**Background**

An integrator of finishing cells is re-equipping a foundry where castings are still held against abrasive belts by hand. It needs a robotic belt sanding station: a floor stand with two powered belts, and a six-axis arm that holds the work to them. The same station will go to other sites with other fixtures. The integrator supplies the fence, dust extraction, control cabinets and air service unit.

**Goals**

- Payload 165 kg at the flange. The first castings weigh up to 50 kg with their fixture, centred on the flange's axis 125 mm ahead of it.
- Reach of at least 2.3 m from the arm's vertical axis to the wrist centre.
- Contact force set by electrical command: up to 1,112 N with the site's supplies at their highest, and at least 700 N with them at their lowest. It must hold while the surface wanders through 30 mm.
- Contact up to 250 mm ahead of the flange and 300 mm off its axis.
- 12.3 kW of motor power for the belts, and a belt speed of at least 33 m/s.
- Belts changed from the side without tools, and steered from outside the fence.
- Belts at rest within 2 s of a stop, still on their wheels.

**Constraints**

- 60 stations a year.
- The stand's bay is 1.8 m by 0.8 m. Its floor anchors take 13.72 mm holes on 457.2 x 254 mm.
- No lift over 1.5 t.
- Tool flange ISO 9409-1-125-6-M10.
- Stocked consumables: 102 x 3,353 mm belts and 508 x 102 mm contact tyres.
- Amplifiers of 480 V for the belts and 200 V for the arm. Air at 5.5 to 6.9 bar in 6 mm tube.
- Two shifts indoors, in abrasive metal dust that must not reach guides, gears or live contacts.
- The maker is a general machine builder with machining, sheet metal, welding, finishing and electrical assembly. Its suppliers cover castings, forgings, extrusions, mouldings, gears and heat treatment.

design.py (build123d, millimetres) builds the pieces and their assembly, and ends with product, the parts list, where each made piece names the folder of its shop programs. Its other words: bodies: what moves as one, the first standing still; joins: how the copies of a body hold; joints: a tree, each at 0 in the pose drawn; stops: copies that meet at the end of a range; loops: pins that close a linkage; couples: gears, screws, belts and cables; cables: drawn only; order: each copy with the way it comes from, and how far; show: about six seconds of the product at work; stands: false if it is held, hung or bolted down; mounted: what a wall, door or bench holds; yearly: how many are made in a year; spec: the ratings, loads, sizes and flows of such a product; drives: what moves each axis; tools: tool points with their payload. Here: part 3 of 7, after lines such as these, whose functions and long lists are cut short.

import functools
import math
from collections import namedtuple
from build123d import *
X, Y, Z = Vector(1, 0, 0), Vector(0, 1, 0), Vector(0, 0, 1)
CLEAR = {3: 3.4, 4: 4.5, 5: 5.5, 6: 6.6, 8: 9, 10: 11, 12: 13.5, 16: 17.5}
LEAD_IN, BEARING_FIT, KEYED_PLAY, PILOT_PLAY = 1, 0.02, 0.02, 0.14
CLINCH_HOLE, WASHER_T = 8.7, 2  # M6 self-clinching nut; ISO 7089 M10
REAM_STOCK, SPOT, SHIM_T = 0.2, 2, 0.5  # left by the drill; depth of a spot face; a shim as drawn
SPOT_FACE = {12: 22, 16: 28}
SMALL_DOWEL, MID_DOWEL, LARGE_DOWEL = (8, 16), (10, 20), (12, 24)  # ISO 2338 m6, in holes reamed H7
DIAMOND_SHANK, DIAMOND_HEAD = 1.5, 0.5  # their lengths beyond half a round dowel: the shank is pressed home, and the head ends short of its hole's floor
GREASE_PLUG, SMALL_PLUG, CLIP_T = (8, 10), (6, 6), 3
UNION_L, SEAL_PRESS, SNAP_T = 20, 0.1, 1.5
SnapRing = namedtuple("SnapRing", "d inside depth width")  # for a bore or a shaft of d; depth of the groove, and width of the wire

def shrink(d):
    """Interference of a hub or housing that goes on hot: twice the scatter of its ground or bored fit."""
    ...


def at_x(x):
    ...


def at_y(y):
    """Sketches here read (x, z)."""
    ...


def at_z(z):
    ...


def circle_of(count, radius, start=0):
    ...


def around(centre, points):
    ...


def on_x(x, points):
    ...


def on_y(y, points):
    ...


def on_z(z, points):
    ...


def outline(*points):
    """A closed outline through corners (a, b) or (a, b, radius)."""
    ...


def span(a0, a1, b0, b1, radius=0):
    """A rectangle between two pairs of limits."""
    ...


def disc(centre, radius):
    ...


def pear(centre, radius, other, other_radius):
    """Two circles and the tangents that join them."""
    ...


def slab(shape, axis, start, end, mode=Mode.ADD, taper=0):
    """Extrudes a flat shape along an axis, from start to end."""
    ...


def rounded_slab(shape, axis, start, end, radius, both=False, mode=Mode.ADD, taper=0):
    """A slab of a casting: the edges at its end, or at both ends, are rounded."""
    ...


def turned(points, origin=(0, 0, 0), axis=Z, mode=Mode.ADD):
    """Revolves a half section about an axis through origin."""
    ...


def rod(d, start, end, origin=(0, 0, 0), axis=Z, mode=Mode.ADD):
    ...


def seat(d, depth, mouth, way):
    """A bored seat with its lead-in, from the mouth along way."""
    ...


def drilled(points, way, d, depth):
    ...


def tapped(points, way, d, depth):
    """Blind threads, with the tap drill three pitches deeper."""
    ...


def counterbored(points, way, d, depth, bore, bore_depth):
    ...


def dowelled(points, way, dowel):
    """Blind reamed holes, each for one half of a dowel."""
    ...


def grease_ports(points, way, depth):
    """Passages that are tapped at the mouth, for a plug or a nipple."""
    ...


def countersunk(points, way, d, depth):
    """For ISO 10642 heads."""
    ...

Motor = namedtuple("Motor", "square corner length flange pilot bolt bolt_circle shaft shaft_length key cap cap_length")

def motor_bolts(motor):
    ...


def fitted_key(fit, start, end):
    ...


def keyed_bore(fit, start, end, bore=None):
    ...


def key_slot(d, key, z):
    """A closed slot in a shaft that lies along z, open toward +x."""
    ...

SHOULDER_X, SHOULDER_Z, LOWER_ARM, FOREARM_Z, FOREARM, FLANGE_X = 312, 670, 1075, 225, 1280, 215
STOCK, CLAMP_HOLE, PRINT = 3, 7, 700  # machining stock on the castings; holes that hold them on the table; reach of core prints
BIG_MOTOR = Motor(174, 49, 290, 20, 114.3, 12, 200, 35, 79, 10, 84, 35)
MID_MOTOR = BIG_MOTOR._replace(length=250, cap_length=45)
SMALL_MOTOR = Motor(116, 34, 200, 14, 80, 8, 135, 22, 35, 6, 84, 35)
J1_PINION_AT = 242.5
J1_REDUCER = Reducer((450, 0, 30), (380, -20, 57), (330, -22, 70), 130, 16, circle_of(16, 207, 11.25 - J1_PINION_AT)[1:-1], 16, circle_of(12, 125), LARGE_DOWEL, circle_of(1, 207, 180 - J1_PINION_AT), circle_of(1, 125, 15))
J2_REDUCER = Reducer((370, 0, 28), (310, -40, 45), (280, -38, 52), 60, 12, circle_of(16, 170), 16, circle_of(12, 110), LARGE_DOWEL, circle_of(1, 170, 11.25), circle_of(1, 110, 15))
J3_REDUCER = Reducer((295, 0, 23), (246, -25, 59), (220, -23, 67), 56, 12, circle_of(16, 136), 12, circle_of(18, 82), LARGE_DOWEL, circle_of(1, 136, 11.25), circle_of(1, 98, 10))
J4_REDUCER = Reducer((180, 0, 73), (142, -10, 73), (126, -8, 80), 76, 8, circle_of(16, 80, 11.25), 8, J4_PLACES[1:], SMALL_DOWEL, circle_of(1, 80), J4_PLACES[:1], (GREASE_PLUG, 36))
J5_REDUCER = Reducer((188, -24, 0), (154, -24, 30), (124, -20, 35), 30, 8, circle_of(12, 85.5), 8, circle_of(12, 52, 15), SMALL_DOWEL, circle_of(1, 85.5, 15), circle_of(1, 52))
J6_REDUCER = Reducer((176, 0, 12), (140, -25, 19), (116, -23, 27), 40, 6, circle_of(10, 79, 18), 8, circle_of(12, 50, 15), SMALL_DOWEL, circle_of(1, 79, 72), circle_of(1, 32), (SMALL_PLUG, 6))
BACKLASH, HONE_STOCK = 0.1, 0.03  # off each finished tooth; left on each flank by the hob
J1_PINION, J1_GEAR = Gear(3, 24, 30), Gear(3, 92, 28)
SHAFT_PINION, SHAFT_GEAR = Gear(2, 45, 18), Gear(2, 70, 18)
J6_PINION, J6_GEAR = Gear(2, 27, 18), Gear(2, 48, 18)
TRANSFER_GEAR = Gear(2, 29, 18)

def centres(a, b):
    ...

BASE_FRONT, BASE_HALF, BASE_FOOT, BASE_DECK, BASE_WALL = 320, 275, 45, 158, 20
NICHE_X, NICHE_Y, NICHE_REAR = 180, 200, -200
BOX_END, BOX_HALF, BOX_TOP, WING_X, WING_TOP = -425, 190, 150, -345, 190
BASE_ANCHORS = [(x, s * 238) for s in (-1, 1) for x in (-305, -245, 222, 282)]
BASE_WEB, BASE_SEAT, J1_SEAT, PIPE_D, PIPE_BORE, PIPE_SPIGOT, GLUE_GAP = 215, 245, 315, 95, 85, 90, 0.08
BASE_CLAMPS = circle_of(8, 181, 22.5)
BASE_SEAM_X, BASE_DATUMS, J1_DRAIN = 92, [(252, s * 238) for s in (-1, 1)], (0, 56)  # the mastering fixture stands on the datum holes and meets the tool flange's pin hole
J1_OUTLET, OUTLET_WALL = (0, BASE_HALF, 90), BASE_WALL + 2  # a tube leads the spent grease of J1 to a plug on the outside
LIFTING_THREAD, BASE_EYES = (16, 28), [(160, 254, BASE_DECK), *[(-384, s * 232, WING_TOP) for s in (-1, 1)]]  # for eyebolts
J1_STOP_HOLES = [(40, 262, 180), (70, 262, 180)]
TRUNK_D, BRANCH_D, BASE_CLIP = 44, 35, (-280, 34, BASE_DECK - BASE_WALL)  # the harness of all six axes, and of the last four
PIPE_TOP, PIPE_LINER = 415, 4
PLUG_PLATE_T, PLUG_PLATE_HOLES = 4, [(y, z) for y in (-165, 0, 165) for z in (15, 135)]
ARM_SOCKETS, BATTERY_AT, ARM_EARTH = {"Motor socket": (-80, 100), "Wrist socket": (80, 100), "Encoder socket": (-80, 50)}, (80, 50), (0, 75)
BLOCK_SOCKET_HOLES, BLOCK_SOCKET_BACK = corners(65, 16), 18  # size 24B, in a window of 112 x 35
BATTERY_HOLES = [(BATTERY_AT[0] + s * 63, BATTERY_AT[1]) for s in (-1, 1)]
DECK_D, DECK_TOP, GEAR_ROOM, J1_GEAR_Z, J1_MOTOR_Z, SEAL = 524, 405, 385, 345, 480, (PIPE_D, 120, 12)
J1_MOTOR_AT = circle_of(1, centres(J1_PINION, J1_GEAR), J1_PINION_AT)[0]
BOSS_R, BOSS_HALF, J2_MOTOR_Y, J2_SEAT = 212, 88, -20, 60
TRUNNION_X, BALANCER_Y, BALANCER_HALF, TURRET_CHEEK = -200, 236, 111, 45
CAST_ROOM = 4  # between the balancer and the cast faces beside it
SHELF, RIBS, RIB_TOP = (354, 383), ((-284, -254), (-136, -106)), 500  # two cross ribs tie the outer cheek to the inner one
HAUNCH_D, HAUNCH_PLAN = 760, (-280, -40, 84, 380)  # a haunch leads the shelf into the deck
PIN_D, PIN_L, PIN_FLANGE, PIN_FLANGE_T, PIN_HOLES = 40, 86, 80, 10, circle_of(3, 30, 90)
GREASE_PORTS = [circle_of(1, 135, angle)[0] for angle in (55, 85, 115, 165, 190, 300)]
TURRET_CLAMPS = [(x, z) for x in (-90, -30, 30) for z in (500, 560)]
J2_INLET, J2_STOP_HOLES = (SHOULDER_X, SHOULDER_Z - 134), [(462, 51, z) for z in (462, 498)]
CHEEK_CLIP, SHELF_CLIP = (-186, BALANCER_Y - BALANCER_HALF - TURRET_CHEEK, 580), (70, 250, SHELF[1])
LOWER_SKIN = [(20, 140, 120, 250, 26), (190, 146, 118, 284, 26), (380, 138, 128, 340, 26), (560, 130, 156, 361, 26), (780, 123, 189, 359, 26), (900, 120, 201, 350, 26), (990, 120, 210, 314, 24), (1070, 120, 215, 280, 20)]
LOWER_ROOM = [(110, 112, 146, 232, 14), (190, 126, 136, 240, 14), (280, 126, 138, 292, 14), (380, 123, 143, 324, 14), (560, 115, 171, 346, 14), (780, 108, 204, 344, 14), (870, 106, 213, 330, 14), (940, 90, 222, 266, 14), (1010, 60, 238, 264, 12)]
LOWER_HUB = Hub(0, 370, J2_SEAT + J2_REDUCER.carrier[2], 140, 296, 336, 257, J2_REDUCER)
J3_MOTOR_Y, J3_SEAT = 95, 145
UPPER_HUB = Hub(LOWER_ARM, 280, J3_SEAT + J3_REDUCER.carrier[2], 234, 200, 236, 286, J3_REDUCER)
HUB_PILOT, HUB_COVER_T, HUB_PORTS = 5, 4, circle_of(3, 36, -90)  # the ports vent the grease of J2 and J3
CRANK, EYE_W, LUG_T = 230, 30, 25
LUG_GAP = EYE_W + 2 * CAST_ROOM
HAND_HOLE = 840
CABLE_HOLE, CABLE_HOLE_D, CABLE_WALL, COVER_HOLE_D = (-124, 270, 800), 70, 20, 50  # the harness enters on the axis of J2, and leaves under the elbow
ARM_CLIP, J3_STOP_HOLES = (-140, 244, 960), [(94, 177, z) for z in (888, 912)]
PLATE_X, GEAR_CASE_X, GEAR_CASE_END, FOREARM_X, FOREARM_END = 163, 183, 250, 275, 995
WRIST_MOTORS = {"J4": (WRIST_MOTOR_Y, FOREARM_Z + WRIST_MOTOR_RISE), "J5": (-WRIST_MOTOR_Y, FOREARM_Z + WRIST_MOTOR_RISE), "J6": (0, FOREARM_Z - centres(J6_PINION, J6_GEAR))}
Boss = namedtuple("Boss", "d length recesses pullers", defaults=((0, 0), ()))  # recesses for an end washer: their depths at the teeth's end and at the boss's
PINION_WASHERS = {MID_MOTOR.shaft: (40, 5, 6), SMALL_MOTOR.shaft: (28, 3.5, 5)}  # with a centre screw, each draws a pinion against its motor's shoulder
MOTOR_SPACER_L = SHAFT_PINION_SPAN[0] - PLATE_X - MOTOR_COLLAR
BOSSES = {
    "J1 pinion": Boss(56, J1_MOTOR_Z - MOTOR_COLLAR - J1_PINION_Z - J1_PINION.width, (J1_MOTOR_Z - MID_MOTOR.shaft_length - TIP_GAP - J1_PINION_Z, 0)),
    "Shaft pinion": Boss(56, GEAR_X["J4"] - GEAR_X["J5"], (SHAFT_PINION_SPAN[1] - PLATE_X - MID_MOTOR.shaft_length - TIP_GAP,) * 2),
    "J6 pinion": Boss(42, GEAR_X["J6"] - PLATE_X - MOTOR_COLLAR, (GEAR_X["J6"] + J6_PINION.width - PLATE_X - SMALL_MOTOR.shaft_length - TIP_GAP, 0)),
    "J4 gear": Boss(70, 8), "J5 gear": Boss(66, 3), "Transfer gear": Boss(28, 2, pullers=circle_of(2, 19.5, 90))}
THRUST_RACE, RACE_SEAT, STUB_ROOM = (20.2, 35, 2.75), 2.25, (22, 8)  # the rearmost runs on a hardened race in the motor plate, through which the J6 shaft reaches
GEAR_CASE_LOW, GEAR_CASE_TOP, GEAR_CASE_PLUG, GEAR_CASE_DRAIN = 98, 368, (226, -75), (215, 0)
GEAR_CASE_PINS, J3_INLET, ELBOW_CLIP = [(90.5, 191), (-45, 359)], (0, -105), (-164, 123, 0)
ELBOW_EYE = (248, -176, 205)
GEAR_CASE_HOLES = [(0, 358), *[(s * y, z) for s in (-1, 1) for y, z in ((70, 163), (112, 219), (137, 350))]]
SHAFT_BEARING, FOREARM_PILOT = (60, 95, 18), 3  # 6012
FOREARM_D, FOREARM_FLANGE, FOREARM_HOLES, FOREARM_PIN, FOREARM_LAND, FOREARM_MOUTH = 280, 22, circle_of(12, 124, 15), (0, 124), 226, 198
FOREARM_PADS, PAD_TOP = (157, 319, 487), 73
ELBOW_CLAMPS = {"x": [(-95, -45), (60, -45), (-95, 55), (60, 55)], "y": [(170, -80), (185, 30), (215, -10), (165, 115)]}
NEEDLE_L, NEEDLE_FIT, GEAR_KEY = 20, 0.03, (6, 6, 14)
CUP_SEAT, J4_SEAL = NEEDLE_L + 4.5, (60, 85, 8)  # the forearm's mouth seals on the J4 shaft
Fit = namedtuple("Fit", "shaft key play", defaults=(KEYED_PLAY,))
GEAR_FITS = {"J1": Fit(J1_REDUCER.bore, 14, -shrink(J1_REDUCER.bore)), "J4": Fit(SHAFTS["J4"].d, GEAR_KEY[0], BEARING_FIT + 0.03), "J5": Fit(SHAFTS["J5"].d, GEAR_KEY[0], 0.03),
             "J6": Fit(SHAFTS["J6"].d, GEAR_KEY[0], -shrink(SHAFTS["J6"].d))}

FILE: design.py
# Wrist; x counts from the centre of J5
NECK_X = FOREARM_END + J4_REDUCER.carrier[2] - FOREARM
NECK_WALL, NECK_PILOT, NECK_BORE, THROAT_D, WRIST_FRONT, END_CAP = 30, 62, 54, 90, 52, (95, 10)
NECK_SEAL, NECK_PORT = (40, 55, 7), (-135, -54, 0)  # neck and bevel room are one grease room, which this seal closes on the J5 shaft
DRUM_D, DRUM_TOP, DRUM_LOW, CHEEK_GAP = 124, 70, 66, 3
WRIST_R, J5_SEAT, CAP_D, CAP_H, CAP_TURN = 94, DRUM_TOP + J5_REDUCER.carrier[2], 176, 21, 15
CAP_HOLES = circle_of(8, 71, CAP_TURN)
J5_PILOT, J5_PILOT_END, J5_HEAD_SINK, CAP_GRIP = 86, 18, 8.5, 15
WRIST_PORTS = [(0, 0, s * DRUM_D / 2) for s in (-1, 1)]
Bevel = namedtuple("Bevel", "module teeth toe front back hub key")  # mitre gears: the pitch radius at the toe; faces, end of the hub and key from the apex
LARGE_BEVEL, SMALL_BEVEL = Bevel(3, 26, 30, 33, 44, 50, 42), Bevel(2.5, 20, 17.5, 20, 28, 38, 29.5)
# The J5 pinion runs in a sleeve that slides into the neck; two cone-point screws bear on the rear flank of its groove, and draw it against its shim
NECK_BEARING, PINION_SEAT, PINION_END = (60, 85, 13), 48, 188  # 61912
NECK_SLEEVE_D, NECK_SLEEVE, VEE_AT, VEE_DEPTH, VEE_DRAW = 94, (44.5, 80), 73, 2.5, 0.4
SLEEVE_SCREW, SLEEVE_PAD = (6, 12), 58
INNER_BEARING, INNER_SEAT, INNER_END, INNER_SHANK = (30, 47, 9), 36, 155, 28  # 61906; the J6 pinion runs in the J5 pinion
SHANK_SPACER = (INNER_SEAT + INNER_BEARING[2], INNER_END - 5)  # it brings the stop of the inner ring back to where a tool reaches it
SNAP_RINGS = {  # both rings of both bearings are held both ways; each snap ring's place counts from the apex
    "Neck bore ring": (SnapRing(NECK_BEARING[1], True, 1, 2.8), PINION_SEAT - SNAP_T), "Neck shaft ring": (SnapRing(NECK_BEARING[0], False, 0.8, 2.3), PINION_SEAT + NECK_BEARING[2]),
    "Pinion bore ring": (SnapRing(INNER_BEARING[1], True, 0.8, 2.3), INNER_SEAT - SNAP_T), "Shank ring": (SnapRing(INNER_SHANK, False, 0.6, 2), SHANK_SPACER[1])}
SHIMS = {"Wheel shim": (20.2, 28, SHIM_T), "Pinion shim": (85, NECK_SLEEVE_D - 0.2, SHIM_T), "Inner pinion shim": (30.2, 35, SHIM_T), "Idler shim": (12.2, 18, SHIM_T), "Spur spacer": (12.2, 18, 2)}  # chosen at assembly, to set each gear's place
TRANSFER_BEARING, SWING_BEARING, SPUR_BEARING = (20, 37, 9), (55, 80, 13), (12, 28, 8)  # 61904, 61911, 6001
SWING_SEAL, SLEEVE_NOSE_D = (60, 80, 7), 44.5  # the seal lies outside the swing bearing, and has a dust lip toward the cheek's gap
SWING_SEAT = DRUM_LOW - SWING_SEAL[2] - 0.5
WRIST_SEAT, END_WASHER = TRANSFER_BEARING[0] + 0.01, (25, 3.5, 5)
WRIST_FIT = Fit(TRANSFER_BEARING[0], GEAR_KEY[0], 0.01 - shrink(WRIST_SEAT))  # the hubs go on hot, and carry 90 N m at the least by friction; their keys only clock them
TRANSFER_X = 2 * centres(TRANSFER_GEAR, TRANSFER_GEAR)
SLEEVE_SEAT, SLEEVE_T, SLEEVE_NOSE = 80, 9, SMALL_BEVEL.hub + SHIM_T  # two flanged sleeves in the lower cheek carry the shafts of J6
Sleeve = namedtuple("Sleeve", "x flange pilot holes")
TRUNNION_SLEEVE, TRANSFER_SLEEVE = Sleeve(0, 96, 70, circle_of(6, 41, 30)), Sleeve(TRANSFER_X, 80, 56, circle_of(4, 33, 45))
SPUR_Y = SLEEVE_SEAT + SLEEVE_T + BOSSES["Transfer gear"].length
SPUR_END = SPUR_Y + TRANSFER_GEAR.width
TRANSFER_START, TRANSFER_END, TRANSFER_KEYS = SMALL_BEVEL.front + 0.5, SPUR_END - 0.5, (SMALL_BEVEL.key, 99.5)
SPUR_PIN, SPUR_BOSS = (10, 24), 22  # the idler's pin is pressed in by half of this length
SPUR_SHANK, SPUR_JOURNAL, SPUR_HEAD = SPUR_PIN[0] + 0.03, (SPUR_BEARING[0] - 0.01, SHIM_T + TRANSFER_GEAR.width + 0.2), (17, 3)
CASE_FLOOR, CASE_RIM, CASE_R, CASE_TAIL_R, RIM_W, CASE_COVER_T = 86, 117, 62, 51, 10, 6
CASE_COVER_HOLES = [*circle_of(4, CASE_R - RIM_W / 2)[1:], *around((TRANSFER_X, 0), circle_of(3, CASE_TAIL_R - RIM_W / 2, 60)[::2])]
CASE_PORTS, YOKE_PORTS = [(29, s * 34) for s in (-1, 1)], [(x, s * z) for x, z in ((58, 19), (60, 36)) for s in (-1, 1)]
NOSE_X, SWING_ROOM = 168, 60
SWING_PORTS = [(126, 0, s * 62) for s in (-1, 1)]  # inlet and vent of the swing pair's room, sunk to clear the neck
NOSE_FLOOR = NOSE_X + J6_REDUCER.body[1] - 2
TOOL_D, TOOL_PILOT, TOOL_RECESS, TOOL_HOLES, TOOL_PIN = 160, 80, 8, circle_of(6, 62.5, 30), (62.5, 0)  # ISO 9409-1-125-6-M10
TOOL_T, TOOL_SINK = FLANGE_X - NOSE_X - J6_REDUCER.carrier[2], 9
WORK_L, WORK_WALL, WORK_SECTION = 524, 32, [(15, 113), (84, 103), (174, 139), (218, -9), (214, -86), (170, -133), (127, -189), (15, -128)]


def even_rows(rows, step=45):
    """Rows at even steps, on curves that pass through the given ones and never overshoot them."""
    rates = [[(v - u) / (b[0] - a[0]) for u, v in zip(a, b)] for a, b in zip(rows, rows[1:])]
    slopes = [rates[0], *([2 * p * q / (p + q) if p * q > 0 else 0 for p, q in zip(a, b)] for a, b in zip(rates, rates[1:])), rates[-1]]
    count, out = round((rows[-1][0] - rows[0][0]) / step), []
    for i in range(count + 1):
        z = rows[0][0] + (rows[-1][0] - rows[0][0]) * i / count
        k = min(sum(r[0] <= z for r in rows), len(rows) - 1) - 1
        h = rows[k + 1][0] - rows[k][0]
        t = (z - rows[k][0]) / h
        out.append([(1 + 2 * t) * (1 - t) ** 2 * a + t * (1 - t) ** 2 * h * p + t * t * (3 - 2 * t) * b + t * t * (t - 1) * h * q for a, b, p, q in zip(rows[k], rows[k + 1], slopes[k], slopes[k + 1])])
    return out


def flowing(rows, ruled=False):
    return Solid.make_loft([(Pos(0, 0, z) * span(-half, half, y0, y1, r)).wire() for z, half, y0, y1, r in (rows if ruled else even_rows(rows))], ruled)


def turn_by(angle, points):
    c, s = math.cos(math.radians(angle)), math.sin(math.radians(angle))
    return [(a * c - b * s, a * s + b * c) for a, b in points]


def flip(points):
    return [(a, -b) for a, b in points]


def gear_outline(gear, backlash=BACKLASH, addendum=1):
    """Involute teeth of 20 degrees, the first on +x."""
    pitch = gear.module * gear.teeth / 2
    base, root, tip = pitch * math.cos(math.radians(20)), pitch - 1.25 * gear.module, pitch + addendum * gear.module
    involute = lambda r: math.sqrt(max((r / base) ** 2 - 1, 0)) - math.acos(min(base / r, 1))
    half = lambda r: (math.pi * gear.module / 2 - backlash) / (2 * pitch) + involute(pitch) - involute(r)
    at = lambda r, a: (r * math.cos(a), r * math.sin(a), 0)
    low, edges = max(base, root), []
    for k in range(gear.teeth):
        a, b = (2 * math.pi * n / gear.teeth for n in (k, k + 1))
        for s in (-1, 1):
            edges.append(Edge.make_spline([at(r, a + s * half(r)) for r in (low + (tip - low) * f for f in (0, 0.12, 0.35, 0.65, 1))]))
            if low > root:
                edges.append(Edge.make_line(at(root, a + s * half(low)), at(low, a + s * half(low))))
        edges.append(Edge.make_three_point_arc(at(tip, a - half(tip)), at(tip, a), at(tip, a + half(tip))))
        edges.append(Edge.make_three_point_arc(at(root, a + half(low)), at(root, (a + b) / 2), at(root, b - half(low))))
    return Face(Wire(edges))


def gear_blank(gear):
    extrude(gear_outline(gear), amount=gear.width, dir=Z)


def tip_d(gear):
    return gear.module * (gear.teeth + 2)


def root_d(gear):
    return gear.module * (gear.teeth - 2.5)


def splined_bore(spline, start, end):
    """For a shaft that enters at end, where the teeth are pointed by a cone."""
    bore, mouth = spline.module * (spline.teeth - 2), tip_d(spline) + 1
    extrude(Pos(0, 0, start) * gear_outline(spline, 0, 1.25), amount=end - start, dir=Z, mode=Mode.SUBTRACT)
    turned([(0, start), (bore, start), (bore, end - (mouth - bore) / 2), (mouth, end), (0, end)], mode=Mode.SUBTRACT)


def hub_bore(fit):
    """A pinion slides onto its motor's key, and is clamped endwise."""
    return round(fit.shaft + (KEYED_PLAY if isinstance(fit, Motor) else fit.play), 2)


def hub_profile(gear, fit, boss, stock=0):
    """The bore from end to end, with its lead-ins and recesses."""
    bore, length, (front, back) = hub_bore(fit), gear.width + boss.length, boss.recesses
    mouth = lambda depth: [*([(PINION_WASHERS[fit.shaft][0] + 2, z) for z in (0, depth)] if depth else []), (bore + 1, depth), (round(bore - 2 * stock, 2), depth + 0.5 + stock)]
    return [*mouth(front), *[(d, length - z) for d, z in mouth(back)[::-1]]]


def make_keyed_gear(gear, fit, boss=Boss(0, 0)):
    length = gear.width + boss.length
    with BuildPart() as part:
        gear_blank(gear)
        if boss.length:
            turned([(0, gear.width), (boss.d, gear.width), (boss.d, length, 1), (0, length)])
        turned([(0, 0), *hub_profile(gear, fit, boss), (0, length)], mode=Mode.SUBTRACT)
        keyed_bore(fit, 0, length, hub_bore(fit))
        if boss.pullers:
            drilled(on_z(0, boss.pullers), Z, 5, gear.width)
    return part.part


def make_pinion_spacer():
    bore = MID_MOTOR.shaft + 0.1
    with BuildPart() as spacer:
        turned([(bore, 0, 0.5), (50, 0, 0.5), (50, MOTOR_SPACER_L, 0.5), (bore, MOTOR_SPACER_L, 0.5)])
        keyed_bore(MID_MOTOR, 0, MOTOR_SPACER_L, bore)
    return spacer.part


def make_j1_gear():
    return make_keyed_gear(J1_GEAR, GEAR_FITS["J1"])


def make_j1_pinion():
    return make_keyed_gear(J1_PINION, MID_MOTOR, BOSSES["J1 pinion"])


def make_shaft_pinion():
    return make_keyed_gear(SHAFT_PINION, MID_MOTOR, BOSSES["Shaft pinion"])


def make_j6_pinion():
    return make_keyed_gear(J6_PINION, SMALL_MOTOR, BOSSES["J6 pinion"])


def make_j4_gear():
    return make_keyed_gear(SHAFT_GEAR, GEAR_FITS["J4"], BOSSES["J4 gear"])


def make_j5_gear():
    return make_keyed_gear(SHAFT_GEAR, GEAR_FITS["J5"], BOSSES["J5 gear"])


def make_j6_gear():
    return make_keyed_gear(J6_GEAR, GEAR_FITS["J6"])


def make_transfer_gear():
    return make_keyed_gear(TRANSFER_GEAR, WRIST_FIT, BOSSES["Transfer gear"])


def idler_bore():
    """Two bearing seats and the shoulder between them."""
    outside, width = SPUR_BEARING[1] - BEARING_FIT, SPUR_BEARING[2]
    half = [(outside + 1, 0), (outside, 0.5), (outside, width), (outside - 4, width)]
    return [*half, *[(d, TRANSFER_GEAR.width - z) for d, z in half[::-1]]]


def make_transfer_idler():
    with BuildPart() as idler:
        gear_blank(TRANSFER_GEAR)
        turned([(0, 0), *idler_bore(), (0, TRANSFER_GEAR.width)], mode=Mode.SUBTRACT)
    return idler.part


def reducer_discs(reducer):
    """The band of the cycloidal discs, between the two angular bearings."""
    d, start, end = reducer.carrier
    return d + 6, start + 0.3 * (end - start), start + 0.6 * (end - start)


def case_ports(reducer):
    """Inlet and outlet for the grease, opposite each other in the case's rim."""
    across = Y if reducer is J4_REDUCER else X
    return [(across * (s * reducer.flange[0] / 2) + Z * reducer.ports[1], across * -s) for s in (-1, 1) if reducer.ports]


def make_reducer_case(reducer):
    (outside, back, front), (pin, pin_length) = reducer.flange, reducer.dowel
    with BuildPart() as case:
        for d, start, end in (reducer.flange, reducer.body):
            turned([(0, start), (d - PILOT_PLAY, start, 0.5), (d - PILOT_PLAY, end, 0.5), (0, end)])
        rod(reducer.carrier[0] + 0.1, -100, 100, mode=Mode.SUBTRACT)
        d, start, end = reducer_discs(reducer)
        rod(d + 0.1, start - 0.05, end + 0.05, mode=Mode.SUBTRACT)
        if reducer is J5_REDUCER:  # its flange is the first step of the wrist's cap
            counterbored(on_z(back, reducer.bolts), Z, reducer.bolt, front - back, 14, J5_HEAD_SINK)
            drilled(on_z(back, CAP_HOLES), Z, 5, 12)
        else:
            drilled(on_z(back, reducer.bolts), Z, CLEAR[reducer.bolt], front - back)
        drilled(on_z(0, reducer.case_pins), Z if front else -Z, pin + KEYED_PLAY, pin_length / 2 + 1)
        for mouth, way in case_ports(reducer):
            drilled([mouth], way, reducer.ports[0][0], outside / 2)
    return case.part


def out_depth(reducer):
    return 1.5 * reducer.out + 4

def make_reducer_carrier(reducer):
    d, start, end = reducer.carrier
    with BuildPart() as carrier:
        turned([(0, start), (d - 0.04, start), (d - 0.04, end - 7), (d - PILOT_PLAY, end - 7), (d - PILOT_PLAY, end, 1), (0, end)])
        rod(*reducer_discs(reducer))
        if reducer is J5_REDUCER:
            turned([(0, end), (J5_PILOT - 0.04, end), (J5_PILOT - 0.04, end + HUB_PILOT, 1), (0, end + HUB_PILOT)])
        if reducer is J4_REDUCER:  # the input ends inside it, and the wrist housing's spigot enters its face
            rod(reducer.bore + 0.1, start, end - 35, mode=Mode.SUBTRACT)
            rod(NECK_PILOT - 10, start, end, mode=Mode.SUBTRACT)
            rod(NECK_PILOT, end - 6, end, mode=Mode.SUBTRACT)
        else:
            rod(reducer.bore + 0.1, start, end + HUB_PILOT, mode=Mode.SUBTRACT)
        rod(reducer.bore + 8.1, start + 9.95, start + 20.05, mode=Mode.SUBTRACT)
        if reducer is J5_REDUCER:
            drilled(on_z(end, reducer.outs), -Z, CLEAR[reducer.out], end - start)
        else:
            drilled(on_z(end, reducer.outs), -Z, reducer.out, out_depth(reducer))
        drilled(on_z(end, reducer.carrier_pins), -Z, reducer.dowel[0], reducer.dowel[1] / 2 + DIAMOND_SHANK)
    return carrier.part


def input_tip(reducer):
    """The tapped end of the inputs that carry a bevel wheel."""
    return 0, 0, J5_SEAT - LARGE_BEVEL.front - 0.5 if reducer is J5_REDUCER else TRANSFER_X + TRANSFER_START - NOSE_X


def make_reducer_input(reducer):
    start, end = reducer.carrier[1:]
    with BuildPart() as part:
        rod(reducer.bore + 8, start + 10, start + 20)
        if reducer is J1_REDUCER:
            rod(reducer.bore, J1_SEAT - J1_GEAR_Z - J1_GEAR.width - 2, end - 10)
            fitted_key(GEAR_FITS["J1"], J1_SEAT - J1_GEAR_Z - J1_GEAR.width, J1_SEAT - J1_GEAR_Z)
            rod(PIPE_D + 9, -100, 100, mode=Mode.SUBTRACT)
        elif reducer is J4_REDUCER:
            rod(reducer.bore, start, end - 36)
            keyed_bore(GEAR_FITS["J4"], start, end)
        elif reducer is J5_REDUCER:
            shoulder, tip = J5_SEAT - LARGE_BEVEL.hub - SHIM_T, input_tip(reducer)[2]
            rod(reducer.bore, start + 4, shoulder)
            rod(WRIST_SEAT, shoulder, tip)
            key_slot(WRIST_FIT.shaft, GEAR_KEY, J5_SEAT - LARGE_BEVEL.key)
            drilled([(0, 0, tip)], -Z, 5, 14)
        elif reducer is J6_REDUCER:
            shoulder, tip = TRANSFER_X + SLEEVE_NOSE - NOSE_X, input_tip(reducer)[2]
            rod(reducer.bore, shoulder, end - 5)
            rod(WRIST_SEAT, tip, shoulder)
            key_slot(WRIST_FIT.shaft, GEAR_KEY, TRANSFER_X + SMALL_BEVEL.key - NOSE_X)
            drilled([(0, 0, tip)], Z, 5, 14)
        else:
            face = J2_MOTOR_Y - J2_SEAT if reducer is J2_REDUCER else J3_MOTOR_Y - J3_SEAT
            rod(reducer.bore, face + 8, end - 12)
            keyed_bore(BIG_MOTOR, face, face + BIG_MOTOR.shaft_length + 2)
    return part.part


def base_plan(inset):
    """A cross: the niches at the corners leave room for the anchors."""
    half = [(BASE_FRONT - inset, NICHE_Y - inset, 12), (NICHE_X - inset, NICHE_Y - inset, 25), (NICHE_X - inset, BASE_HALF - inset, 12),
            (NICHE_REAR + inset, BASE_HALF - inset, 12), (NICHE_REAR + inset, NICHE_Y - inset, 25), (WING_X - 30 + inset, NICHE_Y - inset, 12)]
    return outline(*half, *[(x, -y, r) for x, y, r in half[::-1]])


@functools.cache
def base_skin():
    with BuildPart() as skin:
        slab(span(BOX_END + 1, BASE_FRONT, -BASE_HALF, BASE_HALF, 14), Z, -STOCK, BASE_FOOT)
        rounded_slab(base_plan(1), Z, BASE_FOOT, BASE_DECK, 6, taper=1.5)
        turned([(0, BASE_DECK - 10), (520, BASE_DECK - 10), (520, BASE_DECK), (462, BASE_DECK, -26), (462, 246, -15), (532, 278, -6), (532, J1_SEAT - 3, -4), (458, J1_SEAT - 3), (458, 266, -3), (392, 266, -3), (392, BASE_SEAT + HUB_PILOT, -3), (0, BASE_SEAT + HUB_PILOT)])
        slab(span(BOX_END, WING_X, -BOX_HALF - 10, BOX_HALF + 10), Z, -STOCK, BOX_TOP)
        for s in (-1, 1):  # wings that guard the plugs
            rounded_slab(span(BOX_END + 2, WING_X, s * BOX_HALF, s * (BASE_HALF - 1), 12), Z, BASE_FOOT, WING_TOP, 5)
            slab(span(BASE_SEAM_X - 3, BASE_SEAM_X + 3, s * (BASE_HALF - 12), s * (BASE_HALF + 1.5), 1), Z, -STOCK, BASE_DECK - 7)  # a seam down the side
        rounded_slab(span(20, 90, 222, J1_STOP_HOLES[0][1], 8), Z, BASE_DECK - 10, 200, 4)  # pad for the optional J1 stop
        rounded_slab(disc(J1_OUTLET[::2], 14), Y, BASE_HALF - 10, BASE_HALF, 1)
    return skin.part


@functools.cache
def base_core():
    with BuildPart() as core:
        rounded_slab(base_plan(BASE_WALL + 2), Z, -PRINT, BASE_DECK - BASE_WALL, 8)
        rod(44, 108, BASE_DECK, (*BASE_EYES[0][:2], 0), mode=Mode.SUBTRACT)  # a boss under the eyebolt's thread
        turned([(0, 100), (420, 100), (420, BASE_WEB, -15), (0, BASE_WEB)])
        slab(span(-BOX_HALF + 34, BOX_HALF - 34, 28, BOX_TOP - 28, 20), X, BOX_END - PRINT, -120)
        rod(PIPE_SPIGOT - 2 * STOCK, 200, PRINT)
    return core.part


def make_base():
    with BuildPart() as base:
        add(base_skin())
        add(base_core(), mode=Mode.SUBTRACT)
        split(bisect_by=Plane.XY)
        seat(J1_REDUCER.carrier[0], HUB_PILOT, (0, 0, BASE_SEAT + HUB_PILOT), -Z)
        seat(PIPE_SPIGOT, BASE_SEAT - BASE_WEB, (0, 0, BASE_SEAT), -Z)
        counterbored(on_z(BASE_WEB, J1_REDUCER.outs), Z, J1_REDUCER.out, BASE_SEAT - BASE_WEB, SPOT_FACE[J1_REDUCER.out], SPOT)
        dowelled(on_z(BASE_SEAT, flip(J1_REDUCER.carrier_pins)), -Z, J1_REDUCER.dowel)
        grease_ports(on_z(BASE_WEB, [J1_DRAIN]), Z, BASE_SEAT - BASE_WEB)
        drilled([J1_OUTLET], -Y, GREASE_PLUG[0], OUTLET_WALL)
        drilled(on_z(BASE_WEB - 5, BASE_CLAMPS), Z, CLAMP_HOLE, 45)
        drilled(on_z(0, BASE_ANCHORS), Z, 24, BASE_FOOT)
        drilled(on_z(0, BASE_DATUMS), Z, 20, BASE_FOOT)
        tapped(BASE_EYES, -Z, *LIFTING_THREAD)
        tapped(J1_STOP_HOLES, -Y, 12, 20)
        tapped([BASE_CLIP], Z, 6, 12)
        tapped(on_x(BOX_END, PLUG_PLATE_HOLES), X, 6, 14)
    return base.part


def make_cable_pipe():
    """Its spigot is bonded into the base up to the shoulder, which also keeps the grease of J1 in."""
    length, spigot = PIPE_TOP - BASE_WEB, PIPE_SPIGOT - GLUE_GAP
    with BuildPart() as pipe:
        turned([(PIPE_BORE, 0, 1), (spigot, 0, 0.5), (spigot, BASE_SEAT - BASE_WEB), (PIPE_D, BASE_SEAT - BASE_WEB), (PIPE_D, length, 1), (PIPE_BORE, length, 1)])
    return pipe.part


def make_pipe_liner():
    """A snap bushing with a bell mouth in each end of the pipe; the origin is under its collar."""
    bore = PIPE_BORE - 2 * PIPE_LINER
    with BuildPart() as liner:
        turned([(bore, -25, 1), (PIPE_BORE + 0.2, -25, 1), (PIPE_BORE + 0.2, 0), (PIPE_BORE + 8, 0), (PIPE_BORE + 8, 6, -1), (bore, 6, -5)])
    return liner.part


def make_plug_plate():
    with BuildPart() as plate:
        slab(span(-BOX_HALF + 10, BOX_HALF - 10, 6, BOX_TOP - 6, 8), X, -PLUG_PLATE_T, 0)
        drilled(on_x(0, PLUG_PLATE_HOLES), -X, CLEAR[6], PLUG_PLATE_T)
        for y, z in ARM_SOCKETS.values():
            slab(span(y - 56, y + 56, z - 17.5, z + 17.5, 2), X, -PLUG_PLATE_T, 0, Mode.SUBTRACT)
            drilled(on_x(0, around((y, z), BLOCK_SOCKET_HOLES)), -X, 4, PLUG_PLATE_T)
        drilled(on_x(0, [ARM_EARTH]), -X, CLINCH_HOLE, PLUG_PLATE_T)
        drilled(on_x(0, [BATTERY_AT]), -X, 12, PLUG_PLATE_T)
        drilled(on_x(0, BATTERY_HOLES), -X, 4, PLUG_PLATE_T)
    return plate.part


def make_battery_box():
    with BuildPart() as box:
        slab(span(-69, 69, -12, 12, 4), Z, 0, 4)
        slab(span(-56, 56, -17, 17, 8), Z, 0, 62)
        drilled(on_z(0, [(a - BATTERY_AT[0], 0) for a, b in BATTERY_HOLES]), Z, CLEAR[4], 4)
    return box.part


J2_AXIS = (SHOULDER_X, SHOULDER_Z)
TRUNNION = (TRUNNION_X, SHOULDER_Z)
CHEEK_FACES = {s: BALANCER_Y + s * (BALANCER_HALF + TURRET_CHEEK) for s in (-1, 1)}
J1_MOTOR_BOLTS = around(J1_MOTOR_AT, turn_by(J1_PINION_AT, motor_bolts(BIG_MOTOR)))


@functools.cache
def turret_skin():
    with BuildPart(mode=Mode.PRIVATE) as haunch:
        turned([(0, J1_SEAT + 5), (DECK_D - 4, J1_SEAT + 5), (HAUNCH_D, SHELF[0] + 1), (0, SHELF[0] + 1)])
        slab(span(*HAUNCH_PLAN, 10), Z, J1_SEAT, SHELF[1], Mode.INTERSECT)
    with BuildPart() as skin:
        turned([(0, J1_SEAT - STOCK), (454, J1_SEAT - STOCK), (454, J1_SEAT), (DECK_D, J1_SEAT), (DECK_D, 376, -10), (450, 384, -40), (410, DECK_TOP, -30), (0, DECK_TOP)])
        rounded_slab(pear(J2_AXIS, BOSS_R, (185, 470), 108), Y, -BOSS_HALF, BOSS_HALF, 7, both=True)
        rounded_slab(span(390, J2_STOP_HOLES[0][0], 440, 520, 8), Y, 22, BOSS_HALF - 8, 4, both=True)  # pad for the optional J2 stop
        slab(span(SHOULDER_X - 45, SHOULDER_X + 45, -70, 70, 8), Z, SHOULDER_Z + BOSS_R - 10, SHOULDER_Z + BOSS_R + 1)  # a pad stands it on the mill's table
        slab(span(-60, 60, J1_SEAT + 3, 374, 8), Y, -250, -DECK_D / 2 - 7)
        rod(150, 350, J1_MOTOR_Z, (*J1_MOTOR_AT, 0))
        slab(Pos(*J1_MOTOR_AT) * Rot(0, 0, J1_PINION_AT) * span(-88, 88, -88, 88, 16), Z, J1_MOTOR_Z - 36, J1_MOTOR_Z + STOCK)
        slab(outline((150, 100), (104, CHEEK_FACES[1] - 2, 10), (-284, CHEEK_FACES[1] - 2, 10), (-284, CHEEK_FACES[-1] + 2, 10), (-200, 40)), Z, *SHELF)
        slab(outline((60, -200), (150, -222, 20), (268, -108, 30), (292, 70, 80), (272, 215, 60), (90, 330)), Z, SHELF[0] + 4, 372)  # a ledge over the skirt's windows
        add(haunch.part)
        for x0, x1 in RIBS:
            rounded_slab(span(x0, x1, CHEEK_FACES[-1] + 20, CHEEK_FACES[1] - 30), Z, SHELF[1] - 5, RIB_TOP, 8)
        rounded_slab(outline((106, 352, 8), (106, 590, 70), (-165, 748, 70), (-282, 748, 70), (-286, 352, 8)), Y, BALANCER_Y + BALANCER_HALF, CHEEK_FACES[1], 4)
        slab(outline((-100, 360), (-138, 738, 55), (-262, 738, 55), (-286, 360)), Y, CHEEK_FACES[-1], BALANCER_Y - BALANCER_HALF)
        rounded_slab(outline((76, 392, 20), (76, 570, 50), (-125, 690, 20), (-150, 595, 30), (-255, 595, 20), (-258, 392, 20)), Y, CHEEK_FACES[1], CHEEK_FACES[1] - 22, 8, mode=Mode.SUBTRACT)
        for angle in range(-26, 31, 14):  # windows between the ribs of the skirt
            slab(Rot(0, 0, angle) * span(234, 280, -25, 25, 5), Z, 326, 354, Mode.SUBTRACT)
        turned([(0, J2_MOTOR_Y - STOCK), (372, J2_MOTOR_Y - STOCK, -14), (384, -BOSS_HALF - 1), (0, -BOSS_HALF - 1)], (SHOULDER_X, 0, SHOULDER_Z), Y, Mode.SUBTRACT)
        floor, body = J2_SEAT + J2_REDUCER.body[1] - 2, J2_REDUCER.body[0] - 2 * STOCK
        turned([(0, floor), (body, floor, -2), (body, J2_SEAT + STOCK), (374, J2_SEAT + STOCK), (374, BOSS_HALF + 1), (0, BOSS_HALF + 1)], (SHOULDER_X, 0, SHOULDER_Z), Y, Mode.SUBTRACT)
        rod(BIG_MOTOR.pilot - 2 * STOCK, -BOSS_HALF, BOSS_HALF, (SHOULDER_X, 0, SHOULDER_Z), Y, Mode.SUBTRACT)
        rod(PIN_D - 2 * STOCK, 0, PRINT, (TRUNNION_X, 0, SHOULDER_Z), Y, Mode.SUBTRACT)
    return skin.part


@functools.cache
def turret_core():
    pilot, floor = J1_REDUCER.body[0] - 2 * STOCK, J1_SEAT - J1_REDUCER.body[1] + 5
    with BuildPart() as core:
        turned([(0, -PRINT), (pilot, -PRINT), (pilot, floor, -3), (310, floor, -5), (310, GEAR_ROOM, -10), (SEAL[1] - 12, GEAR_ROOM), (SEAL[1] - 12, 2 * PRINT), (0, 2 * PRINT)])
        turned([(0, floor - 1), (88, floor - 1), (88, GEAR_ROOM), (BIG_MOTOR.pilot + 4, GEAR_ROOM + 15), (BIG_MOTOR.pilot + 4, J1_MOTOR_Z - 15), (BIG_MOTOR.pilot - 2 * STOCK, J1_MOTOR_Z - 15), (BIG_MOTOR.pilot - 2 * STOCK, 2 * PRINT), (0, 2 * PRINT)], (*J1_MOTOR_AT, 0))
        slab(outline((104, 375), (104, 490), (115, 575, 6), (180, 502, 100), (240, 469, 100), (315, 455, 6), (225, 403, 20), (140, 403, 8), (140, 375)), Y, -62, 62)
    return core.part


def pin_seat(centre, face, way, depth, thread_depth):
    """A spot face, a bore and three threads for a flanged pin."""
    rod(PIN_FLANGE + 4, 0, SPOT, (centre[0], face, centre[1]), way, Mode.SUBTRACT)
    seat(PIN_D, depth, Vector(centre[0], face, centre[1]) + way * SPOT, way)
    tapped(on_y(face + way.Y * SPOT, around(centre, PIN_HOLES)), way, 8, thread_depth)


def make_turret():
    with BuildPart() as turret:
        add(turret_skin())
        add(turret_core(), mode=Mode.SUBTRACT)
        split(bisect_by=at_z(J1_SEAT))
        seat(J1_REDUCER.body[0], 2 - J1_REDUCER.body[1], (0, 0, J1_SEAT), Z)
        tapped(on_z(J1_SEAT, flip(J1_REDUCER.bolts)), Z, J1_REDUCER.bolt, 28)
        dowelled(on_z(J1_SEAT, flip(J1_REDUCER.case_pins)), Z, J1_REDUCER.dowel)
        seat(SEAL[1], SEAL[2], (0, 0, GEAR_ROOM), Z)
        slab(Pos(*J1_MOTOR_AT) * Rot(0, 0, J1_PINION_AT) * span(-91, 91, -91, 91), Z, J1_MOTOR_Z, J1_MOTOR_Z + STOCK, Mode.SUBTRACT)
        seat(BIG_MOTOR.pilot + 0.04, 15, (*J1_MOTOR_AT, J1_MOTOR_Z), -Z)
        tapped(on_z(J1_MOTOR_Z, J1_MOTOR_BOLTS), -Z, BIG_MOTOR.bolt, 24)
        rod(J2_REDUCER.flange[0] + 2, J2_SEAT, J2_SEAT + STOCK, (SHOULDER_X, 0, SHOULDER_Z), Y, Mode.SUBTRACT)
        seat(J2_REDUCER.body[0], -J2_REDUCER.body[1], (SHOULDER_X, J2_SEAT, SHOULDER_Z), -Y)
        tapped(on_y(J2_SEAT, around(J2_AXIS, J2_REDUCER.bolts)), -Y, J2_REDUCER.bolt, 26)
        dowelled(on_y(J2_SEAT, around(J2_AXIS, flip(J2_REDUCER.case_pins))), -Y, J2_REDUCER.dowel)
        grease_ports(on_y(J2_MOTOR_Y - STOCK, [J2_INLET]), Y, J2_SEAT - J2_MOTOR_Y)
        rod(250, J2_MOTOR_Y - STOCK, J2_MOTOR_Y, (SHOULDER_X, 0, SHOULDER_Z), Y, Mode.SUBTRACT)
        seat(BIG_MOTOR.pilot + 0.04, J2_SEAT + J2_REDUCER.body[1] - J2_MOTOR_Y, (SHOULDER_X, J2_MOTOR_Y, SHOULDER_Z), Y)
        tapped(on_y(J2_MOTOR_Y, around(J2_AXIS, motor_bolts(BIG_MOTOR))), Y, BIG_MOTOR.bolt, 24)
        for s, face in CHEEK_FACES.items():
            pin_seat(TRUNNION, face, Y * -s, TURRET_CHEEK, 18)
        drilled(on_z(GEAR_ROOM, GREASE_PORTS), Z, 8, DECK_TOP - GEAR_ROOM)
        tapped([(SHOULDER_X, 0, SHOULDER_Z + BOSS_R + 1)], -Z, *LIFTING_THREAD)
        tapped(J2_STOP_HOLES, -X, 12, 20)
        tapped([CHEEK_CLIP], Y, 6, 12)
        tapped([SHELF_CLIP], -Z, 6, 12)
        drilled(on_y(CHEEK_FACES[1], TURRET_CLAMPS), -Y, CLAMP_HOLE, TURRET_CHEEK)
    return turret.part


def make_balancer_pin():
    with BuildPart() as pin:
        turned([(0, -PIN_L), (PIN_D - 0.03, -PIN_L, 1), (PIN_D - 0.03, 0), (PIN_FLANGE, 0, 0.5), (PIN_FLANGE, PIN_FLANGE_T, 1), (0, PIN_FLANGE_T)])
        drilled(on_z(0, PIN_HOLES), Z, CLEAR[8], PIN_FLANGE_T)
    return pin.part


BALANCER_REACH = SHOULDER_X - CRANK - TRUNNION_X
BALANCER_STROKE = 280  # to J2 = 90, well past the end of its range


def make_balancer():
    """Spring can on trunnions, along +x; the ends of the two pins locate it sideways."""
    floor = BALANCER_HALF + TURRET_CHEEK - SPOT - PIN_L - 0.25
    with BuildPart() as can:
        turned([(0, -370), (190, -370, -15), (190, 85, -15), (90, 85), (90, 110, 2), (0, 110)], axis=X)
        rod(80, CAST_ROOM - BALANCER_HALF, BALANCER_HALF - CAST_ROOM, axis=Y)
        rod(140, -345, -320 + BALANCER_STROKE + 4, axis=X, mode=Mode.SUBTRACT)
        rod(45.1, -340, 110, axis=X, mode=Mode.SUBTRACT)
        for s in (-1, 1):
            rod(PIN_D + 0.03, s * floor, s * BALANCER_HALF, axis=Y, mode=Mode.SUBTRACT)
    return can.part


def make_balancer_rod():
    """Its eye finds its own place along the pin."""
    eye = EYE_W / 2
    with BuildPart() as ram:
        turned([(0, -343), (139.9, -343), (139.9, -318), (45, -318), (45, BALANCER_REACH - 72), (0, BALANCER_REACH - 72)], axis=X)
        slab(pear((BALANCER_REACH, 0), 36, (BALANCER_REACH - 72, 0), 20), Y, -eye, eye)
        rod(PIN_D + 0.03, -eye, eye, (BALANCER_REACH, 0, 0), Y, Mode.SUBTRACT)
    return ram.part


def cover_holes(hub):
    return circle_of(6, (hub.pocket + hub.cover) / 4)


@functools.cache
def lower_arm_skin():
    with BuildPart() as skin:
        add(flowing(LOWER_SKIN))
        for hub in (LOWER_HUB, UPPER_HUB):
            front = hub.face - HUB_PILOT
            turned([(0, front + HUB_PILOT + 3), (hub.reducer.outs[0][0] * 2 - 50, front + HUB_PILOT + 3), (hub.reducer.outs[0][0] * 2 - 40, front), (hub.d, front, -6), (hub.d - 4, hub.seat + 2, -10), (0, hub.seat + 2)], (0, 0, hub.z), Y)
        for s in (-1, 1):  # lugs for the balancer's rod
            slab(pear((-150, 0), 80, (-CRANK, 0), 46), Y, BALANCER_Y + s * LUG_GAP / 2, BALANCER_Y + s * (LUG_GAP / 2 + LUG_T))
        rod(PIN_D - 2 * STOCK, 0, PRINT, (-CRANK, 0, 0), Y, Mode.SUBTRACT)
        for hub in (LOWER_HUB, UPPER_HUB):
            rod(hub.cover + 6, hub.seat + 2, PRINT, (0, 0, hub.z), Y, Mode.SUBTRACT)
        rounded_slab(span(72, 116, 876, 924, 8), Y, 215, J3_STOP_HOLES[0][1], 4)  # pad for the optional J3 stop
        x, y, z = ARM_CLIP
        rounded_slab(span(y - 14, y + 44, z - 15, z + 15, 6), X, x + 26, x, 3)  # pad for the harness's clip
    return skin.part


@functools.cache
def lower_arm_core():
    with BuildPart() as core:
        add(flowing(LOWER_ROOM, ruled=True))
        for hub in (LOWER_HUB, UPPER_HUB):
            turned([(0, hub.web), (hub.pocket, hub.web, -4), (hub.pocket, PRINT), (0, PRINT)], (0, 0, hub.z), Y)
        with BuildSketch(at_y(230)):
            with Locations((0, HAND_HOLE)):
                Ellipse(30, 38)
        extrude(amount=PRINT)
        rod(CABLE_HOLE_D, -PRINT, -80, (0, *CABLE_HOLE[1:]), X)
    return core.part


def make_lower_arm():
    lug = BALANCER_Y + LUG_GAP / 2 + LUG_T
    with BuildPart() as arm:
        add(lower_arm_skin())
        add(lower_arm_core(), mode=Mode.SUBTRACT)
        for hub in (LOWER_HUB, UPPER_HUB):
            centre = (0, hub.z)
            seat(hub.reducer.carrier[0], HUB_PILOT, (0, hub.face - HUB_PILOT, hub.z), Y)
            counterbored(on_y(hub.web, around(centre, hub.reducer.outs)), -Y, hub.reducer.out, hub.web - hub.face, SPOT_FACE[hub.reducer.out], SPOT)
            dowelled(on_y(hub.face, around(centre, flip(hub.reducer.carrier_pins))), Y, hub.reducer.dowel)
            drilled(on_y(hub.face, around(centre, HUB_PORTS)), Y, GREASE_PLUG[0], hub.web - hub.face)
            rod(hub.cover + 2, hub.seat, hub.seat + 2, (0, 0, hub.z), Y, Mode.SUBTRACT)
            tapped(on_y(hub.seat, around(centre, cover_holes(hub))), -Y, 6, 11)
        pin_seat((-CRANK, 0), lug, -Y, LUG_GAP + 2 * LUG_T, 14)
        tapped([ARM_CLIP], X, 6, 12)
        tapped(J3_STOP_HOLES, Y, 10, 18)
    return arm.part


def make_harness_grommet():
    """It is pushed into a cored hole in the lower arm, 1 mm tight, until its bead stands behind the wall; the origin is under its outer lip."""
    d = CABLE_HOLE_D
    with BuildPart() as grommet:
        turned([(d - 8, -3), (d + 10, -3, -1), (d + 10, 0), (d + 1, 0), (d + 1, CABLE_WALL), (d + 4, CABLE_WALL), (d, CABLE_WALL + 3), (d - 8, CABLE_WALL + 3)])
    return grommet.part


def make_hub_cover(hub):
    with BuildPart() as cover:
        rod(hub.cover, 0, HUB_COVER_T)
        drilled(on_z(0, cover_holes(hub)), Z, CLEAR[6], HUB_COVER_T)
        if hub is LOWER_HUB:
            rod(COVER_HOLE_D, 0, HUB_COVER_T, mode=Mode.SUBTRACT)
    return cover.part


def make_shoulder_cover():
    return make_hub_cover(LOWER_HUB)


def make_elbow_cover():
    return make_hub_cover(UPPER_HUB)


def mirrored(*half):
    return outline(*half, *[(-p[0], *p[1:]) for p in half[::-1]])


def gear_case_plan():
    return mirrored((32, GEAR_CASE_LOW, 15), (158, 266, 30), (158, 342, 10), (132, GEAR_CASE_TOP, 10))


@functools.cache
def elbow_skin():
    with BuildPart() as skin:
        rounded_slab(gear_case_plan(), X, GEAR_CASE_X - STOCK, GEAR_CASE_END + 9, 4)
        rounded_slab(mirrored((136, -78, 12), (154, 200, 60), (146, 320, 30), (100, 365, 30)), X, GEAR_CASE_END, FOREARM_X - 4, 5)
        rod(FOREARM_D + 4, GEAR_CASE_END + 8, FOREARM_X + STOCK, (0, 0, FOREARM_Z), X)
        slab(outline((60, -140), (GEAR_CASE_END + 8, -74), (GEAR_CASE_END + 8, 260), (205, 240), (195, 150, 30), (60, 140)), Y, 104, 134)
        slab(outline((GEAR_CASE_END + 8, -70), (GEAR_CASE_END + 8, 260), (200, 250, 8), (215, 60, 40)), Y, -134, -116)
        floor, body, rim = J3_SEAT + J3_REDUCER.body[1] - 2, J3_REDUCER.body[0] - 2 * STOCK, J3_REDUCER.flange[0] + 4
        turned([(0, J3_MOTOR_Y - STOCK), (256, J3_MOTOR_Y - STOCK), (316, J3_MOTOR_Y + 16, -10), (316, 168, -5), (0, 168)], axis=Y)
        turned([(0, J3_MOTOR_Y - 9), (BIG_MOTOR.pilot - 2 * STOCK, J3_MOTOR_Y - 9), (BIG_MOTOR.pilot - 2 * STOCK, floor), (body, floor, -2), (body, J3_SEAT + STOCK), (rim, J3_SEAT + STOCK), (rim, 170), (0, 170)], axis=Y, mode=Mode.SUBTRACT)
        slab(span(198, 240, -48, 48, 8), Z, 360, 375)  # pad for the user's equipment
        slab(span(GEAR_CASE_END + 2, FOREARM_X - 5, -62, 62, 6), Z, 356, 372)  # a step in front of it
        rounded_slab(disc(ELBOW_EYE[::2], 21), Y, -128, ELBOW_EYE[1], 4)  # boss for an eyebolt
        x, y, z = ELBOW_CLIP
        rounded_slab(span(y - 12, y + 42, z - 14, z + 14, 6), X, x + 13, x, 3)
        slab(span(y - 12, y + 6, z - 14, z + 14, 6), X, x + 30, x + 12)  # pad for the harness's clip
    return skin.part


@functools.cache
def elbow_core():
    with BuildPart() as core:
        rounded_slab(mirrored((23, 116, 14), (140, 272, 40), (140, 350, 50)), X, -PRINT, GEAR_CASE_END, 3)
        rod(SHAFT_BEARING[1] - 12, GEAR_CASE_END - 5, PRINT, (0, 0, FOREARM_Z), X)
    return core.part


def make_elbow_housing():
    with BuildPart() as housing:
        add(elbow_skin())
        add(elbow_core(), mode=Mode.SUBTRACT)
        slab(gear_case_plan(), X, GEAR_CASE_X - STOCK, GEAR_CASE_X, Mode.SUBTRACT)
        tapped(on_x(GEAR_CASE_X, GEAR_CASE_HOLES), X, 8, 20)
        dowelled(on_x(GEAR_CASE_X, GEAR_CASE_PINS), X, SMALL_DOWEL)
        split(bisect_by=at_x(FOREARM_X), keep=Keep.BOTTOM)
        seat(SHAFT_BEARING[1], SHAFT_BEARING[2] + FOREARM_PILOT, (FOREARM_X, 0, FOREARM_Z), -X)
        tapped(on_x(FOREARM_X, around((0, FOREARM_Z), FOREARM_HOLES)), -X, 10, 15)
        dowelled(on_x(FOREARM_X, around((0, FOREARM_Z), [FOREARM_PIN])), -X, MID_DOWEL)
        rod(J3_REDUCER.flange[0] + 2, J3_SEAT, J3_SEAT + STOCK, axis=Y, mode=Mode.SUBTRACT)
        seat(J3_REDUCER.body[0], -J3_REDUCER.body[1], (0, J3_SEAT, 0), -Y)
        tapped(on_y(J3_SEAT, J3_REDUCER.bolts), -Y, J3_REDUCER.bolt, 25)
        dowelled(on_y(J3_SEAT, flip(J3_REDUCER.case_pins)), -Y, J3_REDUCER.dowel)
        rod(280, J3_MOTOR_Y - STOCK, J3_MOTOR_Y, axis=Y, mode=Mode.SUBTRACT)
        seat(MID_MOTOR.pilot + 0.04, 30, (0, J3_MOTOR_Y, 0), Y)
        drilled(on_y(J3_MOTOR_Y, motor_bolts(MID_MOTOR)), Y, MID_MOTOR.bolt, 25)
        drilled(on_y(J3_MOTOR_Y, [J3_INLET]), Y, GREASE_PLUG[0], 25)
        drilled(on_z(GEAR_CASE_TOP, [GEAR_CASE_PLUG]), -Z, GREASE_PLUG[0], 20)
        drilled(on_z(GEAR_CASE_LOW, [GEAR_CASE_DRAIN]), Z, GREASE_PLUG[0], 20)
        tapped([ELBOW_EYE], Y, 12, 20)
        tapped([ELBOW_CLIP], X, 6, 12)
        drilled(on_x(GEAR_CASE_END, ELBOW_CLAMPS["x"]), X, CLAMP_HOLE, 30)
        drilled(on_y(100, ELBOW_CLAMPS["y"]), Y, CLAMP_HOLE, 40)
    return housing.part


def wrist_motor(name):
    return SMALL_MOTOR if name == "J6" else MID_MOTOR


def make_wrist_motor_plate():
    """The origin is on the motors' faces, level with J3."""
    thickness = GEAR_CASE_X - PLATE_X
    with BuildPart() as plate:
        slab(mirrored((62, 88, 10), (66, 140, 20), (122, 208, 15), (174, 212, 12), (174, 384, 16)), X, 0, thickness)
        for name, centre in WRIST_MOTORS.items():
            motor = wrist_motor(name)
            drilled(on_x(0, [centre]), X, motor.pilot + 0.04, thickness)
            drilled(on_x(0, around(centre, motor_bolts(motor))), X, motor.bolt, thickness)
        countersunk(on_x(0, GEAR_CASE_HOLES), X, 8, thickness)
        dowelled(on_x(thickness, GEAR_CASE_PINS), -X, SMALL_DOWEL)
        for d, depth in ((THRUST_RACE[1] + 0.2, RACE_SEAT), STUB_ROOM):
            drilled([(thickness, 0, FOREARM_Z)], -X, d, depth)
    return plate.part


FOREARM_L = FOREARM_END - FOREARM_X

@functools.cache
def forearm_skin():
    back, front = -FOREARM_PILOT - STOCK, FOREARM_L + STOCK
    with BuildPart() as skin:
        turned([(0, back), (104, back), (104, -STOCK), (FOREARM_D, -STOCK), (FOREARM_D, FOREARM_FLANGE + SPOT), (176, FOREARM_FLANGE + SPOT, -10), (146, 54, -100), (132, 150, -800),
                (132, 580, -200), (141, 613), (149, 615, -2), (174, 664, -60), (FOREARM_MOUTH, 684), (FOREARM_MOUTH, front), (0, front)])
        for z in FOREARM_PADS:
            slab(span(-30, 30, z - 17, z + 17, 7), Y, 56, PAD_TOP, taper=3)
    return skin.part


@functools.cache
def forearm_core():
    with BuildPart() as core:
        turned([(0, -PRINT), (J4_SEAL[1] - 2 * STOCK, -PRINT), (J4_SEAL[1] - 2 * STOCK, 22), (120, 40), (110, 150), (110, 590), (136, 648), (136, 2 * PRINT), (0, 2 * PRINT)])
    return core.part


def make_forearm():
    """Along z from the elbow housing; its pads look along +y."""
    with BuildPart() as forearm:
        add(forearm_skin())
        add(forearm_core(), mode=Mode.SUBTRACT)
        turned([(0, -10), (2 * FOREARM_D, -10), (2 * FOREARM_D, 0), (SHAFT_BEARING[1] - 0.04, 0), (SHAFT_BEARING[1] - 0.04, -FOREARM_PILOT, 0.5), (0, -FOREARM_PILOT)], mode=Mode.SUBTRACT)
        split(bisect_by=at_z(FOREARM_L), keep=Keep.BOTTOM)
        seat(J4_SEAL[1], J4_SEAL[2] + LEAD_IN, (0, 0, -FOREARM_PILOT), Z)
        seat(J4_REDUCER.body[0], 2 - J4_REDUCER.body[1], (0, 0, FOREARM_L), -Z)
        tapped(on_z(FOREARM_L, J4_REDUCER.bolts), -Z, J4_REDUCER.bolt, 20)
        dowelled(on_z(FOREARM_L, J4_REDUCER.case_pins), -Z, J4_REDUCER.dowel)
        turned([(FOREARM_LAND, FOREARM_FLANGE), (2 * FOREARM_D, FOREARM_FLANGE), (2 * FOREARM_D, FOREARM_FLANGE + SPOT), (FOREARM_LAND, FOREARM_FLANGE + SPOT)], mode=Mode.SUBTRACT)
        drilled(on_z(0, FOREARM_HOLES), Z, CLEAR[10], FOREARM_FLANGE)
        drilled(on_z(0, [FOREARM_PIN]), Z, MID_DOWEL[0], FOREARM_FLANGE)
        tapped([(s * 18, PAD_TOP, z) for s in (-1, 1) for z in FOREARM_PADS], -Y, 6, 8)
    return forearm.part
